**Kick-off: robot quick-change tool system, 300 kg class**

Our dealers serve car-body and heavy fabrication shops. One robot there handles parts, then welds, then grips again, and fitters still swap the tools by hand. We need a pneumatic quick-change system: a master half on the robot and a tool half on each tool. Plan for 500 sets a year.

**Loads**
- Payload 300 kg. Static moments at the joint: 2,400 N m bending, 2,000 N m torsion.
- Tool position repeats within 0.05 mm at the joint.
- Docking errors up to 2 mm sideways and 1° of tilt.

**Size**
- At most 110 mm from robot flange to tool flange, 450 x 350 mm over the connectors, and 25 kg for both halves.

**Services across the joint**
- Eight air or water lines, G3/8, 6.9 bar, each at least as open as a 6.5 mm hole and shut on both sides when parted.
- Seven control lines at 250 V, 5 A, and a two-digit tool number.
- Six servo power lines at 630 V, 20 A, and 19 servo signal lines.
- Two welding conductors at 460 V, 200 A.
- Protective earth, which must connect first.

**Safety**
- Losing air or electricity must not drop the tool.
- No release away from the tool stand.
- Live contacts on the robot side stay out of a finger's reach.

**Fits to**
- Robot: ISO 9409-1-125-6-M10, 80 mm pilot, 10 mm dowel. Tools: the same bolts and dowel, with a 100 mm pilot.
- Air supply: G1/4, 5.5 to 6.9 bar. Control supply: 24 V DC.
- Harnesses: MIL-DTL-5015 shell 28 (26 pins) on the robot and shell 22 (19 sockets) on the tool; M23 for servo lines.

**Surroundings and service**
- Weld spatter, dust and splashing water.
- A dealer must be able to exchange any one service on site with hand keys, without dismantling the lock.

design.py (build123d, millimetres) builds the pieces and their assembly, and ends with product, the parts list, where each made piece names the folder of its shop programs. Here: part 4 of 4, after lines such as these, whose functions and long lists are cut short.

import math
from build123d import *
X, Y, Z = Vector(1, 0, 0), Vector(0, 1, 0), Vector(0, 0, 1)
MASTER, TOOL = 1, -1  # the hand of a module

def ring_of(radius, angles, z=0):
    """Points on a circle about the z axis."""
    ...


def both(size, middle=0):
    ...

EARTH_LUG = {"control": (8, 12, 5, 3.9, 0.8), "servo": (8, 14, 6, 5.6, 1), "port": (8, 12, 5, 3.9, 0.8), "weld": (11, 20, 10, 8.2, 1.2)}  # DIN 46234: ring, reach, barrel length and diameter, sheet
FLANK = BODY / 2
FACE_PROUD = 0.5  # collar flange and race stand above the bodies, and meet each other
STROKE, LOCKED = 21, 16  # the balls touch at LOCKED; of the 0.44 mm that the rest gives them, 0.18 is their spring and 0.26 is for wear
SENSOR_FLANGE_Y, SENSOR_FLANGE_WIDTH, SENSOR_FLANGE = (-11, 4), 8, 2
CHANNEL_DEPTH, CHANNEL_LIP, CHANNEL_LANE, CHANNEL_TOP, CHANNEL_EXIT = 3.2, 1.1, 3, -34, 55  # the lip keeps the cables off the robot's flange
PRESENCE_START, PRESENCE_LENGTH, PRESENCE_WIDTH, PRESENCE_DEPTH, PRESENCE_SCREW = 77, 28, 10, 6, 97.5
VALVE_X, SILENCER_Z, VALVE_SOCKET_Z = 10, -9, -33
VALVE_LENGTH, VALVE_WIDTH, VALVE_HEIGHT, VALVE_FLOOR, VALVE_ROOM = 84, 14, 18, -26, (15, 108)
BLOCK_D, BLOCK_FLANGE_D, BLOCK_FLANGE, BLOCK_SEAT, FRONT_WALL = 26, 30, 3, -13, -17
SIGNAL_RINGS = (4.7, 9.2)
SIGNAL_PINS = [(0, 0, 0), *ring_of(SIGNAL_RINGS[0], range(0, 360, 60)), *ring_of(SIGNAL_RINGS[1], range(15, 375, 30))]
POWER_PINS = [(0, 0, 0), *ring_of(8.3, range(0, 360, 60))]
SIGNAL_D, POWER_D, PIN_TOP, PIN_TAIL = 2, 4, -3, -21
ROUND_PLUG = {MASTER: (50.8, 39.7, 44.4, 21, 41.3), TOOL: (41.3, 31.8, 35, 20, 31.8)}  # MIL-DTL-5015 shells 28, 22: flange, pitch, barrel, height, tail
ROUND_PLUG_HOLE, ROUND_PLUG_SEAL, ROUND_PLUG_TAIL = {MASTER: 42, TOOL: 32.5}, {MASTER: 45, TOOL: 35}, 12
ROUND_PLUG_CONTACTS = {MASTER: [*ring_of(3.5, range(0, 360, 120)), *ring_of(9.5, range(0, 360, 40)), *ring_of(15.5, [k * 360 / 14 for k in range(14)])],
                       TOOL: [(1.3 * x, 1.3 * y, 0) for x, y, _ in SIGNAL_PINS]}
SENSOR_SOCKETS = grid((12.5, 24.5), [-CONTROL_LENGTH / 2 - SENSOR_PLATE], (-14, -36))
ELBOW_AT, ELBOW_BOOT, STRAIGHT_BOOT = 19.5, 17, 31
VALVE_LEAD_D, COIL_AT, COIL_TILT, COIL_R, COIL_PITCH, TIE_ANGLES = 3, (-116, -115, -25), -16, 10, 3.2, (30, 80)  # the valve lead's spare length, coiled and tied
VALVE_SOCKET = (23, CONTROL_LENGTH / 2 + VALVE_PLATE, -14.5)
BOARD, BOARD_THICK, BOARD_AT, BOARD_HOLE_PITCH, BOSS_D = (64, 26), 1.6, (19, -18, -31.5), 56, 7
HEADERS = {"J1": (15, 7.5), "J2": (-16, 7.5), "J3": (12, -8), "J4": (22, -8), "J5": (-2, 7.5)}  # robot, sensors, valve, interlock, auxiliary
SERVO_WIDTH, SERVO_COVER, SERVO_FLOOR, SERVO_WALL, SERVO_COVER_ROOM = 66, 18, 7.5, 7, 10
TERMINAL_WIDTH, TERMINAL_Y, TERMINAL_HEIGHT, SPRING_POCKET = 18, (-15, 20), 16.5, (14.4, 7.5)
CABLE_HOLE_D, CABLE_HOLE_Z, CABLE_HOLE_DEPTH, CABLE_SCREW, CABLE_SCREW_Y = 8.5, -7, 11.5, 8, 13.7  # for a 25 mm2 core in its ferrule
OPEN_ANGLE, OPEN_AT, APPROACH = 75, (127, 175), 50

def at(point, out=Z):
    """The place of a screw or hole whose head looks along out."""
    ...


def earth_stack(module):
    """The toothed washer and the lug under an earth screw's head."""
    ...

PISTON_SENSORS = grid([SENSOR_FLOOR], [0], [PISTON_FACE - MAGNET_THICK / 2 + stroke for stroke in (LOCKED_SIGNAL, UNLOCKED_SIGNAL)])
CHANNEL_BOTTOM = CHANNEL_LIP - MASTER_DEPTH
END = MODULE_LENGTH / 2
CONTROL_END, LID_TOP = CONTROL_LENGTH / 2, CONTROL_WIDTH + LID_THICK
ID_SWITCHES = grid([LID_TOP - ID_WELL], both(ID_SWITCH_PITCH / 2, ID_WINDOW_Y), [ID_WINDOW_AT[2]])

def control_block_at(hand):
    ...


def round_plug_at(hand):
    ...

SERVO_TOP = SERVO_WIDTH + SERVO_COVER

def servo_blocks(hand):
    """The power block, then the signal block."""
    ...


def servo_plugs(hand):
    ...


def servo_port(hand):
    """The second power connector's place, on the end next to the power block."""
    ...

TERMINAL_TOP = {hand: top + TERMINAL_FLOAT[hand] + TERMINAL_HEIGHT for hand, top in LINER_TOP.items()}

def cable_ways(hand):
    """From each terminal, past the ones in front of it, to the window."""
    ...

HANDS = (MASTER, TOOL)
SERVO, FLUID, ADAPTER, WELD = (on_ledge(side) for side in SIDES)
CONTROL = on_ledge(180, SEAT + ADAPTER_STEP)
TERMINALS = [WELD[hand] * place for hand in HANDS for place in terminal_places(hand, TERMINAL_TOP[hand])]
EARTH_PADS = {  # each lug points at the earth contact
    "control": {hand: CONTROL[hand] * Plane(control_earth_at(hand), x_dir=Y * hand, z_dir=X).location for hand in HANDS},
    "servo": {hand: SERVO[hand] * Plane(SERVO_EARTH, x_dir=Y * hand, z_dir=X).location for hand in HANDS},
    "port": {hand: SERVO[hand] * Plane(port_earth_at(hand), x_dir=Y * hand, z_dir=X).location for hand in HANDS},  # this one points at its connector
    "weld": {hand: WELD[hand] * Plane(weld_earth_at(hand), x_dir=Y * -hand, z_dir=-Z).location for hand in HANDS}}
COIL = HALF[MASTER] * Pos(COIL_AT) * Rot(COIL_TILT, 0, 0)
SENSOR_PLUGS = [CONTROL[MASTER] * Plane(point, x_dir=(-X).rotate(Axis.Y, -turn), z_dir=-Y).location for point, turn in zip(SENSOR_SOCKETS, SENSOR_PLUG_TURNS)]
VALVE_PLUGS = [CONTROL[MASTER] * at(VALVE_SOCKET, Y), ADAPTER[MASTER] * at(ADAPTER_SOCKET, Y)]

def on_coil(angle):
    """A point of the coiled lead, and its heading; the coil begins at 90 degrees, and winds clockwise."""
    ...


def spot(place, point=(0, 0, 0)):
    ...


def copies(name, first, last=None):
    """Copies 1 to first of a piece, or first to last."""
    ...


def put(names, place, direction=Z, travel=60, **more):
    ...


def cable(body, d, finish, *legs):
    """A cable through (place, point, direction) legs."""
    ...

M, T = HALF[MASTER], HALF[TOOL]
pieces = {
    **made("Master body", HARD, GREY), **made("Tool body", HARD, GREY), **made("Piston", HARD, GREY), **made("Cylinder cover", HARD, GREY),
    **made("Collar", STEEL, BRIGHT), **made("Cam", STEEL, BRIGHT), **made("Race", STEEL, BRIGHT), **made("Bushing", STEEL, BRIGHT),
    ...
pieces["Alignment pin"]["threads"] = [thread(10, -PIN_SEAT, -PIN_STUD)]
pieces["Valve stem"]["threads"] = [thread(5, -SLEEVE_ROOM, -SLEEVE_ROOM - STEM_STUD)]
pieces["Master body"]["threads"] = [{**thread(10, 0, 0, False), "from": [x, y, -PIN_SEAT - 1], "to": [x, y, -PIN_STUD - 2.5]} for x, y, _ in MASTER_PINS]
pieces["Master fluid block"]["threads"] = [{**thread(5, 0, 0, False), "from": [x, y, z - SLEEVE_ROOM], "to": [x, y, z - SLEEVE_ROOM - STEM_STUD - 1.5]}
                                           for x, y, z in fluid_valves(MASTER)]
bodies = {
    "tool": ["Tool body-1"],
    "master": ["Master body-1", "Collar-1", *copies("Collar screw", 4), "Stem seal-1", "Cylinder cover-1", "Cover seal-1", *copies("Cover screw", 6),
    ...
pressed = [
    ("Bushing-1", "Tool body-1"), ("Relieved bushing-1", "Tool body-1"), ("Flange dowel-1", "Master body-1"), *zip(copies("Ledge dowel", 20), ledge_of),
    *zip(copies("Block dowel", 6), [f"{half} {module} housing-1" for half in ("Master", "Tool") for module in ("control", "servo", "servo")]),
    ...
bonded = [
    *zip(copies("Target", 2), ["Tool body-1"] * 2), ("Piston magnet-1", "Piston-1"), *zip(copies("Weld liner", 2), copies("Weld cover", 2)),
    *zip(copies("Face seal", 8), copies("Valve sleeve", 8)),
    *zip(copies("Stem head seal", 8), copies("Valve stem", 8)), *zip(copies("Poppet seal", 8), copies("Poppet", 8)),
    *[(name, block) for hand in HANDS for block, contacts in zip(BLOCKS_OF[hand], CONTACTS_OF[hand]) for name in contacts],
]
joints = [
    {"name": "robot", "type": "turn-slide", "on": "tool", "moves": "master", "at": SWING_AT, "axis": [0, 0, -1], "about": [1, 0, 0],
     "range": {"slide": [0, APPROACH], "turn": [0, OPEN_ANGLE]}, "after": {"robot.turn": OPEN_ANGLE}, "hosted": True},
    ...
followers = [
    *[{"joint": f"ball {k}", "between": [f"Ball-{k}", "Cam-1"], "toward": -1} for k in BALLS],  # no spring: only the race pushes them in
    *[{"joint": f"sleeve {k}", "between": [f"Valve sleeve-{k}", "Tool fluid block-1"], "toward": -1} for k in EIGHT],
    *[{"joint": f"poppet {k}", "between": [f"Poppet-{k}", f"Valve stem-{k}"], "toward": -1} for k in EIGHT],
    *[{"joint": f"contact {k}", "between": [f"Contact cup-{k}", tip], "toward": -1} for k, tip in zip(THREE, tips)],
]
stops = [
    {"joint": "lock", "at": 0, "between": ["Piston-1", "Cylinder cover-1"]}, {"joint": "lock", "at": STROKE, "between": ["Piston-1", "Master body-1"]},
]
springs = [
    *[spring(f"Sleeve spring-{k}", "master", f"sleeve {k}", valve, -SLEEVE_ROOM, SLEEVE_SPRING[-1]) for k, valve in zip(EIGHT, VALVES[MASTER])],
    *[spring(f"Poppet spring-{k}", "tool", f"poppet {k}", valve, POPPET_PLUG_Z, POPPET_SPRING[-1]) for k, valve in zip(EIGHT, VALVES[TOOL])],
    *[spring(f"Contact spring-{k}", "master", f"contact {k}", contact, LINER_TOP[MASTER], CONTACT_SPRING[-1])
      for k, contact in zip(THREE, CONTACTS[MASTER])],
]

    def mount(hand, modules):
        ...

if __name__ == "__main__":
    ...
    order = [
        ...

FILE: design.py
        {"put": ["Tool body-1"]}, put(["Bushing-1", "Relieved bushing-1"], T), put(copies("Target", 2), T), put("Race-1", T), put(copies("Race screw", 12), T, -Z),
        *mount(TOOL, ["@Tool servo", "@Tool fluid", "@Tool weld", "Tool spacer-1", "@Tool control"]),
        put("@master half", T, Z, 100),
    ]

    def body_of(hand):
        return "master" if hand == MASTER else "tool"

    def lead(d, finish, *legs, place=M, body="master"):
        return cable(body, d, finish, *[(place, point, direction) for point, direction in legs])

    def tail_of(block, pin):
        return block[0] + pin[0], block[1] + pin[1], PIN_TAIL

    def wire(hand, place, block, pin, d, end):
        """From a contact's tail to the back of its connector."""
        bend = (block[0] + 11 + 0.45 * pin[0], block[1] + pin[1], PIN_TAIL - 10 + 0.55 * pin[0])
        return lead(d, "white plastic", (tail_of(block, pin), -Z), (bend, X), (end, X), place=place, body=body_of(hand))

    def barrel_end(module, hand):
        _, reach, _, barrel, _ = EARTH_LUG[module]
        return EARTH_PADS[module][hand], (reach, 0, earth_stack(module)[0] + barrel / 2)

    def earth_wires(hand, module, place, block, d, bend, end):
        """From the earth contact to the housing's lug, and from there to the connector."""
        lug = barrel_end(module, hand)
        return [cable(body_of(hand), d, EARTH_COLOUR, (place, tail_of(block, (0, 0)), -Z), (*lug, -X)),
                cable(body_of(hand), d, EARTH_COLOUR, (*lug, X), (place, bend, X), (place, end, X))]

    def earth_link(hand):
        """From the housing's lug along the middle way into the earth terminal; it bends as that floats."""
        _, (lane, bend), _ = cable_ways(hand)[1]
        return cable(body_of(hand), 5.8, "copper", (*barrel_end("weld", hand), X), (WELD[hand], (lane, bend + hand * 6, TERMINAL_TOP[hand] + CABLE_HOLE_Z), Y * -hand),
                     (TERMINALS[1 + 3 * (hand == TOOL)], (0, TERMINAL_Y[1] - 1, CABLE_HOLE_Z), -Y))

    def control_wires(hand):
        """Each contact that is passed on takes the nearest free one of the connector."""
        place, block = CONTROL[hand], control_block_at(hand)
        _, y, z = round_plug_at(hand)
        free = [tuple((at(round_plug_at(hand), X) * Pos(cx, cy, -ROUND_PLUG_TAIL)).position) for cx, cy, _ in ROUND_PLUG_CONTACTS[hand]]
        runs, spread = [], ROUND_PLUG[hand][4] / BLOCK_D
        for pin in seen_by(hand, passed_on[hand]):
            end = min(free, key=lambda contact: math.dist(contact[1:], (y + spread * pin[1], z + spread * pin[0])))
            free.remove(end)
            runs += [wire(hand, place, block, pin, 1.5, end)] if any(pin) else earth_wires(hand, "control", place, block, 1.5, (22, hand * 20, -34), end)
        if hand == MASTER:  # the board's nine cores take the rest
            runs += [lead(1.2, "black plastic", (header("J1"), X), ((33, (end[1] + 2 * header("J1")[1]) / 3, min(end[2], -22)), Y + X * 0.5), (end, X), place=place)
                     for end in free]
        return runs

    def servo_wires(hand):
        place, power, (x, y, z) = SERVO[hand], servo_blocks(hand)[0], servo_port(hand)
        second = sorted(pin for pin in POWER_PINS if hand * pin[1] > pin[0] / 2)  # the three lines that leave by the housing's end
        first = [pin for pin in POWER_PINS if pin not in second]
        earth_end, *ends = [(x + 4 * k, y - 8 * hand, z) for k in (-1.5, -0.5, 0.5, 1.5)]
        runs = [cable(body_of(hand), 3.2, EARTH_COLOUR, (*barrel_end("port", hand), X), (place, earth_end, Y * hand))]
        runs += [lead(3.2, "white plastic", (tail_of(power, pin), -Z), (end, Y * hand), place=place, body=body_of(hand)) for pin, end in zip(second, ends)]
        for block, (_, y, z), pins, d in zip(servo_blocks(hand), servo_plugs(hand), (first, SIGNAL_PINS), (3.2, 1.5)):
            for pin in pins:
                end = (SERVO_TOP - 8, y + 0.7 * pin[1], z + 0.7 * pin[0])
                earth = pins is first and not any(pin)
                runs += earth_wires(hand, "servo", place, block, d, (SERVO_WIDTH - 8, y - hand * 4, z), end) if earth else [wire(hand, place, block, pin, d, end)]
        return runs

    def to_plug(k, *legs):
        """A sensor's cable, on to its angled plug."""
        return cable("master", 2.5, "#c8c8cc plastic", *[(M, point, direction) for point, direction in legs], (SENSOR_PLUGS[k], (ELBOW_BOOT, 0, ELBOW_AT), -X))

    def header(name):
        return tuple(Vector(BOARD_AT) + Vector(BOARD_THICK, *HEADERS[name]))

    def seen_by(hand, pins):
        """Contacts are numbered as the tool half sees them."""
        return [(x, -hand * y, z) for x, y, z in pins]

    def control_tails(hand, pins):
        return [tail_of(control_block_at(hand), pin) for pin in seen_by(hand, pins)]

    def sensor_tail(angle):
        """Out of a presence sensor, and down the body's cut corner."""
        out = X.rotate(Axis.Z, angle)
        legs = ((PRESENCE_START + PRESENCE_LENGTH, 3, out), (109.8, 4.4, out - Z), (111.3, 10, -Z), (111.3, 41, -Z))
        return [(tuple(out * radius - Z * depth), direction) for radius, depth, direction in legs]

    def in_channel(lane):
        """Along the channel behind the valve adapter; clear of the robot's flange, the cable dips under the fluid block's heel."""
        z = lowest_lane + 2.6 * lane
        return [((channel, CHANNEL_EXIT, z), Y), ((channel, 76, z - 4), Y)]

    EARTH_COLOUR = "#9cc030 plastic"
    channel, lowest_lane = CHANNEL_DEPTH / 2 - FLANK - 0.1, CHANNEL_BOTTOM + CHANNEL_LANE / 2
    locked_back, unlocked_back = [(x - SENSOR_FLANGE, y, z) for x, y, z in PISTON_SENSORS]
    # The number switches' nine 24 V contacts lie all round the two of the interlock, and keep the 250 V ones away from them.
    interlock_pins = ring_of(SIGNAL_RINGS[1], (135, 45))
    number_bits = [*ring_of(SIGNAL_RINGS[1], (15, 75, 105, 165)), *ring_of(SIGNAL_RINGS[0], (0, 60, 120, 180))]
    number_common = ring_of(SIGNAL_RINGS[1], [195])
    passed_on = {hand: [pin for pin in SIGNAL_PINS if pin not in interlock_pins + (number_bits + number_common) * (hand == TOOL)] for hand in HANDS}
    number_pins = [*number_bits[:4], *number_common, *number_bits[4:], *number_common]
    switch_tails = [(x - 11, y + dy, z + dz) for x, y, z in ID_SWITCHES for dy, dz, _ in ring_of(2.2, range(0, 360, 72))]

    # Rails, all from the robot's cabinet:
    #   24 V DC, 0.2 A: robot connector > relay board J1 > fuse > J2 > four M8 sockets > locked, unlocked and two presence sensors, whose outputs return by J1;
    #       J5 > auxiliary socket, where a fitter reads locked and unlocked
    #   lock, 24 V, 45 mA: J1 > J3 > valve lead > lock solenoid
    #   unlock, 24 V, 45 mA: J1 > J4 > two control contacts > interlock socket and the tool stand's switch > J4 > relay K3 > J3 > unlock solenoid.
    #       Each presence sensor is high while it sees no tool, and pulls in a relay of its own; only both together bridge the stand's switch,
    #       so a blown fuse, a cut lead or one stuck relay contact releases nothing; a stand switch stuck closed lets the command through. Their rest contacts report to J1. K3 is closed only by the unlock command.
    #   tool number, 24 V: robot connector > nine control contacts > common and four bits of each number switch
    #   tool signals, 250 V, 5 A: robot connector > seven control contacts and earth > tool connector
    #   servo power, 630 V, 20 A: two angled M23 with three lines each > 7 contacts > two straight M23
    #   servo signals: angled M23 > 19 contacts > straight M23
    #   welding, 460 V, 200 A: terminals > cups and tips; the middle contact is earth, and a 16 mm2 braid ties it to the housing
    #   earth: in each control and servo housing, connector > lug on the housing > middle contact; the second power connector has a lug of its own
    # The user's welding cables and their gland plate are not fitted
    cables = [
        to_plug(0, *sensor_tail(45), ((68, 82.5, -50), -X), ((-60, 82, -48), -X), ((-83, 99, -47), Y - X * 0.3), ((-88, 104, -24), Z - X * 0.3)),
        to_plug(1, *sensor_tail(225), ((channel, -68, lowest_lane), Y), *in_channel(0), ((-88, 93, -55), Y * 0.4 - X)),
        to_plug(2, (locked_back, -X), ((-77.5, 0, -31), -Z), ((channel, 9, -38.8), Y), *in_channel(2), ((-83, 88, -47), Y - X * 0.6), ((-94, 97, -40), Y * 0.3 - X)),
        to_plug(3, (unlocked_back, -X), ((channel, 10, unlocked_back[2]), Y), *in_channel(1), ((-82, 96, -56), Y - X - Z), ((-102, 98, -62), -X)),
        cable("master", VALVE_LEAD_D, "#6a666c plastic", (VALVE_PLUGS[0], (0, 0, STRAIGHT_BOOT), Z), *[(COIL, *on_coil(90 - 90 * k)) for k in range(9)],
              (VALVE_PLUGS[1], (0, 0, STRAIGHT_BOOT), -Z)),
        lead(3, "black plastic", ((VALVE_X, END - 9, VALVE_SOCKET_Z), -Y), ((VALVE_X, VALVE_LENGTH / 2, VALVE_SOCKET_Z), -Y), place=ADAPTER[MASTER]),
        *[lead(1.5, "black plastic", (header("J2"), X), ((30, -43, z / 4 - 18), -Y), (((x + 26) / 2, -55, (z - 26) / 2), Vector(x - 30, -12, z + 26)), ((x, y + 9, z), -Y),
               place=CONTROL[MASTER]) for x, y, z in SENSOR_SOCKETS],
        lead(2, "black plastic", (header("J3"), X), ((31, 10, -42), Y), ((23, 42, -41), Y), ((23, 53.5, -24), Z), ((23, VALVE_SOCKET[1] - 9, VALVE_SOCKET[2]), Y), place=CONTROL[MASTER]),
        *[lead(1.2, "black plastic", (tuple(Vector(header("J4")) + Y * step), X), ((29, 15 + step, step - 36), Y), (tail, Z), place=CONTROL[MASTER])
          for tail, step in zip(control_tails(MASTER, interlock_pins), both(1))],
        lead(2, "black plastic", ((49, 11 - CONTROL_END, -26), Y), ((46.5, -45, -26), Y - X * 0.5), ((35, -26, -25), Y - X), (header("J5"), -X), place=CONTROL[MASTER]),
        *[lead(1.2, "black plastic", ((48.5, CONTROL_END - 11, step - 22), -Y - X * 0.4), ((36 + step, 40, -33), -Y), ((22 + 2 * step, -10, -33), -Y), (tail, Z),
               place=CONTROL[TOOL], body="tool") for tail, step in zip(control_tails(TOOL, interlock_pins), both(1.5))],
        *[lead(1, "black plastic", (start, -X), ((33 - 1.5 * k, 4, -26 - k % 2 * 2), -Y), (tail, Z), place=CONTROL[TOOL], body="tool")
          for k, (start, tail) in enumerate(zip(switch_tails, control_tails(TOOL, number_pins)))],
        *[run for hand in HANDS for run in (*control_wires(hand), *servo_wires(hand), earth_link(hand))],
    ]

    product = {
        "name": "Robot quick-change tool system, 300 kg", "yearly": 500, "pieces": pieces, "bodies": bodies,
        "joins": [[a, b, "press"] for a, b in pressed] + [[a, b, "glue"] for a, b in bonded],
        "joints": joints, "followers": followers, "stops": stops, "springs": springs, "cables": cables, "order": order,
        "drives": [{"joint": "lock", "by": ["Master body-1", "Piston-1"], "rated": 4300, "peak": 5400, "speed": 50, "brake": False}],  # 5.5 and 6.9 bar
        "tools": [{"on": "Collar-1", "at": spot(M, (0, 0, FACE_PROUD)), "payload_kg": 300}],
        "show": [{"move": {"robot.turn": OPEN_ANGLE}, "seconds": 2}, {"move": {"robot.slide": APPROACH}, "seconds": 2}, {"move": {"lock": LOCKED}, "seconds": 1}],
        "spec": {
            "grams": 21200,  # an estimate: 5.2 and 2.6 kg for the halves, 1.3 kg for the control modules, the other modules by their size
            "mates": [["Cylinder cover-1", "PCD 125"], ["Tool body-1", "PCD 125"], ["Master fluid block-1", "G3/8"], ["Tool fluid block-1", "G3/8"], ["Valve adapter-1", "G1/4"]],
            "volts": 24, "watts": 4,
            "loads": [{"in": "Master body-1", "bar": 6.9}, {"in": "Master fluid block-1", "bar": 6.9}, {"in": "Tool fluid block-1", "bar": 6.9}],
        },
        "stands": False, "mounted": ["Tool body-1", "Master body-1"], "part_of": "industrial robot",
    }
